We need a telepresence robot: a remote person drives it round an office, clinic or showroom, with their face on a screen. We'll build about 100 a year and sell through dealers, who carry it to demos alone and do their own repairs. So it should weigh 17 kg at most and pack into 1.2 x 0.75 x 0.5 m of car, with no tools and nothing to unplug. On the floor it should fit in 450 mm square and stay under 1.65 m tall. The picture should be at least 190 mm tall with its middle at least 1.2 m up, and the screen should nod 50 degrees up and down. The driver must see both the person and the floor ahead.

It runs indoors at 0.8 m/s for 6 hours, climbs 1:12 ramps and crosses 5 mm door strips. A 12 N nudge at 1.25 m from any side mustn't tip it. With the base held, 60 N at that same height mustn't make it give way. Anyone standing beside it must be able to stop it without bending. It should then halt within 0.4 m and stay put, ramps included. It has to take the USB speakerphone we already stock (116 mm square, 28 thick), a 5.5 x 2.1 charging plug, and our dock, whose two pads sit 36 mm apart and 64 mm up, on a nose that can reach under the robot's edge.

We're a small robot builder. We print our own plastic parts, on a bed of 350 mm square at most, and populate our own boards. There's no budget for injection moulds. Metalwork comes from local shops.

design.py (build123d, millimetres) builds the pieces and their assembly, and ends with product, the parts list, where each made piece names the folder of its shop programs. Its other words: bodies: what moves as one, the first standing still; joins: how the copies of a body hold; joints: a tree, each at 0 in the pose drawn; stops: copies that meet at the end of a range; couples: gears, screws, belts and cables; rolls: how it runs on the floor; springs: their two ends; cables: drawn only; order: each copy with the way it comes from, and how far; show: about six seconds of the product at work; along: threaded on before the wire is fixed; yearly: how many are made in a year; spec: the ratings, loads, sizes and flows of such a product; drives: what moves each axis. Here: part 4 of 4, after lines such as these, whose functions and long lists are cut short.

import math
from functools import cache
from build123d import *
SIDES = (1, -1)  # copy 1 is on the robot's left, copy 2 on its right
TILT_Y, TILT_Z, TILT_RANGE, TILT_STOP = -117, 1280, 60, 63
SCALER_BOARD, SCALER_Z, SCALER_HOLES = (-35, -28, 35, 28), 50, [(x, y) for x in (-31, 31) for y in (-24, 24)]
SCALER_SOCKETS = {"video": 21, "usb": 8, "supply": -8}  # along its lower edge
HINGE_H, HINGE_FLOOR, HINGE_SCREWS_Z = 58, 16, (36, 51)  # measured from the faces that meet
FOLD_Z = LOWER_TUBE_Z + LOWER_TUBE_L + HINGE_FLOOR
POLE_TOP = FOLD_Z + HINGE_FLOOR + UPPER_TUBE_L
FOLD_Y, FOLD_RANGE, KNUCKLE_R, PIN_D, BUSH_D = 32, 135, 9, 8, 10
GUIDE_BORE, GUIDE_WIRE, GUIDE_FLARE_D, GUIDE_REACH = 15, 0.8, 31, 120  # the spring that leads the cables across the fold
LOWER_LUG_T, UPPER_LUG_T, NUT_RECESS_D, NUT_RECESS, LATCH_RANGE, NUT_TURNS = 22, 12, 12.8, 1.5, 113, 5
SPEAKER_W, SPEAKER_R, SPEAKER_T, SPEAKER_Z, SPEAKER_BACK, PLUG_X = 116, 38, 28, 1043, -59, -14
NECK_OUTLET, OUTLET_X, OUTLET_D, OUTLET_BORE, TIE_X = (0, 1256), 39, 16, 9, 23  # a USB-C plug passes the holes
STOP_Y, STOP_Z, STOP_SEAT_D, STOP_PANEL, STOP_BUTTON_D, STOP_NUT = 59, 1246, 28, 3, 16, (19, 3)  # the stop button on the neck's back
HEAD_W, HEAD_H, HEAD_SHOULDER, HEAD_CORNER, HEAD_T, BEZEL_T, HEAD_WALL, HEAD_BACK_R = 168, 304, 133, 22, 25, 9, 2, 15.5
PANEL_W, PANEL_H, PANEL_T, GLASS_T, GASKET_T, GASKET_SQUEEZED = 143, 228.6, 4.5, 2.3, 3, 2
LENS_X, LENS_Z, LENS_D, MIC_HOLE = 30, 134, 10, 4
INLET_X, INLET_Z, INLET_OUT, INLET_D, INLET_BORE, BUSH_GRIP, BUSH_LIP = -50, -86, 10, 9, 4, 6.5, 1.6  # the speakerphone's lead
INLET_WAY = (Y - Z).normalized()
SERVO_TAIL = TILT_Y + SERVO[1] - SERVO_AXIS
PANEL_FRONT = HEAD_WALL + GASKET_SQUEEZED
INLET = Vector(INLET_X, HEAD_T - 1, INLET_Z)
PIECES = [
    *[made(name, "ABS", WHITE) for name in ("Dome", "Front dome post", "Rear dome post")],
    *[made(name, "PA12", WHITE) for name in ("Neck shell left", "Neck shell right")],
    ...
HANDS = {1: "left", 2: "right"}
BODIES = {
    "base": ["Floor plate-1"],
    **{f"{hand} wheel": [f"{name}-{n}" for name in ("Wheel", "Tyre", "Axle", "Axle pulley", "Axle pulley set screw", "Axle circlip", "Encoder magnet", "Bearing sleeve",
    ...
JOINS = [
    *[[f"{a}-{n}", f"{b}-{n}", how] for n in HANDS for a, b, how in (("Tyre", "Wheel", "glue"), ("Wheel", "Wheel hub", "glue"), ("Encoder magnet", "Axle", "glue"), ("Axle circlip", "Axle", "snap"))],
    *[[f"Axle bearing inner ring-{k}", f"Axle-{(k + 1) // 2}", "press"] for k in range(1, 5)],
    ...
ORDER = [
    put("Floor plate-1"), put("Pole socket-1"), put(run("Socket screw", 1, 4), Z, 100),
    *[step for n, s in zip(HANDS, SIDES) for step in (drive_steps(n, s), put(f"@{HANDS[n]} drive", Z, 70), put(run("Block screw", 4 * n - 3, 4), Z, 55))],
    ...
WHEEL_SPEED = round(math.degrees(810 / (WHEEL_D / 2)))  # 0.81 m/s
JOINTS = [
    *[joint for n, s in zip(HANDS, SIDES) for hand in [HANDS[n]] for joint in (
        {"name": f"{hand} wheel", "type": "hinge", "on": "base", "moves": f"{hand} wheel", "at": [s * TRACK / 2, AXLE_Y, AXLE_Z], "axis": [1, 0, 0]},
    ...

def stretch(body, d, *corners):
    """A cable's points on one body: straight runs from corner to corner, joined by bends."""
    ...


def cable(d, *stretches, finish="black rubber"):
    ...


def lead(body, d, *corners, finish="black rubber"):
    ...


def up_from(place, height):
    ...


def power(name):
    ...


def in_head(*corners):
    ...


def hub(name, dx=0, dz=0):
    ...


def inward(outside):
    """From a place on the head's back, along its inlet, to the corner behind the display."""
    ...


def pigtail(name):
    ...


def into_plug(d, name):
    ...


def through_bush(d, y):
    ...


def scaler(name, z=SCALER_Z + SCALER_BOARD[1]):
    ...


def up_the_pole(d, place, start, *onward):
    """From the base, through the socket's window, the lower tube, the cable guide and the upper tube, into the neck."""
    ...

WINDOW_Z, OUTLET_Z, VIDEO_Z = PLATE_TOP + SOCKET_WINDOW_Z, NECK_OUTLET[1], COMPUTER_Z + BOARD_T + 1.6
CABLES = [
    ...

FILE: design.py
    cable(3, *up_the_pole(3, (-0.5, 4.5), [*up_from(power("head"), 100), (-35, 4.5, WINDOW_Z + 1.5)], (-0.5, 4.5, POLE_TOP), (-0.5, 2.6, OUTLET_Z), (TIE_X + 1, 2.6, OUTLET_Z)),
          through_bush(3, 2.6), stretch("upper pole", 3, (72, -9, 1210), (72, -12, 1200)), stretch("upper pole", 3, (66, -58, 1156), (66, -68, 1156)), into_plug(3, "Supply")),
    cable(3, *up_the_pole(3, (-0.5, -4.5), [*up_from(power("servo"), 100), (-35, -4.5, WINDOW_Z + 1.5)], (-0.5, -4.5, 1268), (4, -50, 1286), (4, -66, 1286), (4, SERVO_TAIL, TILT_Z))),
    cable(2.5, *up_the_pole(2.5, (-4.5, 0), [*up_from(power("stop"), 101), (-42, -28, 101), (-42, 0, WINDOW_Z + 4)], (-4.5, 0, STOP_Z), (0, 14, STOP_Z), (0, STOP_Y - 26, STOP_Z)), finish="yellow rubber"),
    # the speakerphone's lead hangs outside in a loop, long enough for the head to look fully up
    cable(3.5, stretch("head", 3.5, *in_head(hub("speaker", -3), (-46, 13, -108), (-72.6, 12, -91), (-72.6, 12, -74), *inward(INLET + INLET_WAY * (INLET_OUT + 3))[::-1])),
          stretch("upper pole", 3.5, (-84, -76, 1194), (-100, -10, 1124), (-61, -36, 1058), (-62, -66, 1062), (-73, -66, 1152), (PLUG_X, SPEAKER_BACK - 6, 1155),
                  (PLUG_X, SPEAKER_BACK - 6, SPEAKER_Z + SPEAKER_W / 2 + 16))),
    # inside the head
    lead("head", 4.5, *in_head(*pigtail("Video"), (48, 12, -25), scaler("video", 2), scaler("video"))),
    lead("head", 2, *in_head(*pigtail("Supply"), (53.5, 11, -76), (53.5, 11, -108), hub("supply", 5)), finish="red rubber"),
    lead("head", 2.5, *in_head(scaler("usb"), scaler("usb", 5), (43.5, 11, -32), (43.5, 11, -93), hub("computer", 3))),
    lead("head", 2.5, *in_head(hub("display", 0, 5), (23, 11.5, -60), (SCALER_SOCKETS["supply"], 11.5, 5), scaler("supply")), finish="red rubber"),
    *[lead("head", 2.5, *in_head(hub(name, 0, 3), (s * 13, 14.8, -45), (s * 40, 16, 5), (s * 40, 16, 100), (s * LENS_X, 13, 118), (s * LENS_X, 11, LENS_Z - 4)))
      for s, name in zip(SIDES, ("floor camera", "forward camera"))],
    lead("head", 2, *in_head(hub("touch", 0, 3), (0, 15, -62), (0, PANEL_FRONT + PANEL_T + 0.5, -36))),
    lead("head", 0.4, *in_head((0, 15, SCALER_Z + 27), (0, 15, SCALER_Z + 34), (0, PANEL_FRONT + PANEL_T, SCALER_Z + 48)), finish="white plastic"),
    lead("head", 1, *in_head((0, HEAD_WALL + 2.7, LENS_Z), (0, 14, LENS_Z), (-LENS_X + 4, 14, LENS_Z), (-LENS_X + 4, BEZEL_T + 1.2, LENS_Z))),
]

product = {
    "name": "Telepresence avatar robot",
    "yearly": 100,
    "pieces": {name: piece for entry in PIECES for name, piece in entry.items()},
    "bodies": BODIES,
    "joins": JOINS,
    "joints": JOINTS,
    "stops": [{"joint": "fold", "at": at, "between": ["Hinge upper half-1", "Hinge lower half-1"]} for at in (0, FOLD_RANGE)]
             + [{"joint": "latch", "at": LATCH_RANGE, "between": ["Latch bolt-1", "Hinge lower half-1"]}],
    "springs": [{"copy": "Cable guide-1", "from": ["upper pole", [0, 0, FOLD_Z + HINGE_FLOOR]], "to": ["base", [0, 0, FOLD_Z - GUIDE_REACH]]}],
    "couples": [{"follows": f"{hand} motor", "drive": f"{hand} wheel", "between": [f"Motor pulley-{n}", f"Axle pulley-{n}"], "belt": f"Belt-{n}"} for n, hand in HANDS.items()],
    "drives": [*[{"joint": f"{hand} wheel", "by": [f"Motor stator-{n}", f"Motor rotor-{n}"], "rated": 1.05, "peak": 2.5, "speed": WHEEL_SPEED} for n, hand in HANDS.items()],
               {"joint": "head tilt", "by": ["Tilt servo-1", "Tilt servo horn-1"], "rated": 1.2, "peak": 3, "speed": 45}],
    "rolls": {"along": [0, -1, 0], "wheels": [[f"{hand} wheel", f"Tyre-{n}"] for n, hand in HANDS.items()] + [[f"{hand} caster wheel", f"Caster wheel-{n}"] for n, hand in HANDS.items()]},
    "cables": CABLES,
    "order": ORDER,
    "show": [{"light": True, "seconds": 0.4}, {"move": {"roll": 500, "head tilt": 20}, "seconds": 1.8}, {"move": {"head tilt": 50}, "seconds": 0.8},
             {"move": {"head tilt": -35}, "seconds": 1.9}, {"move": {"roll": 0, "head tilt": 0}, "seconds": 1.6}],
    "spec": {"size": [354, 405, 1473], "grams": 15600, "volts": 12.8, "watts": 35, "run_hours": 6,
             "loads": [{"joint": "fold", "newton_metres": 40}]},
}
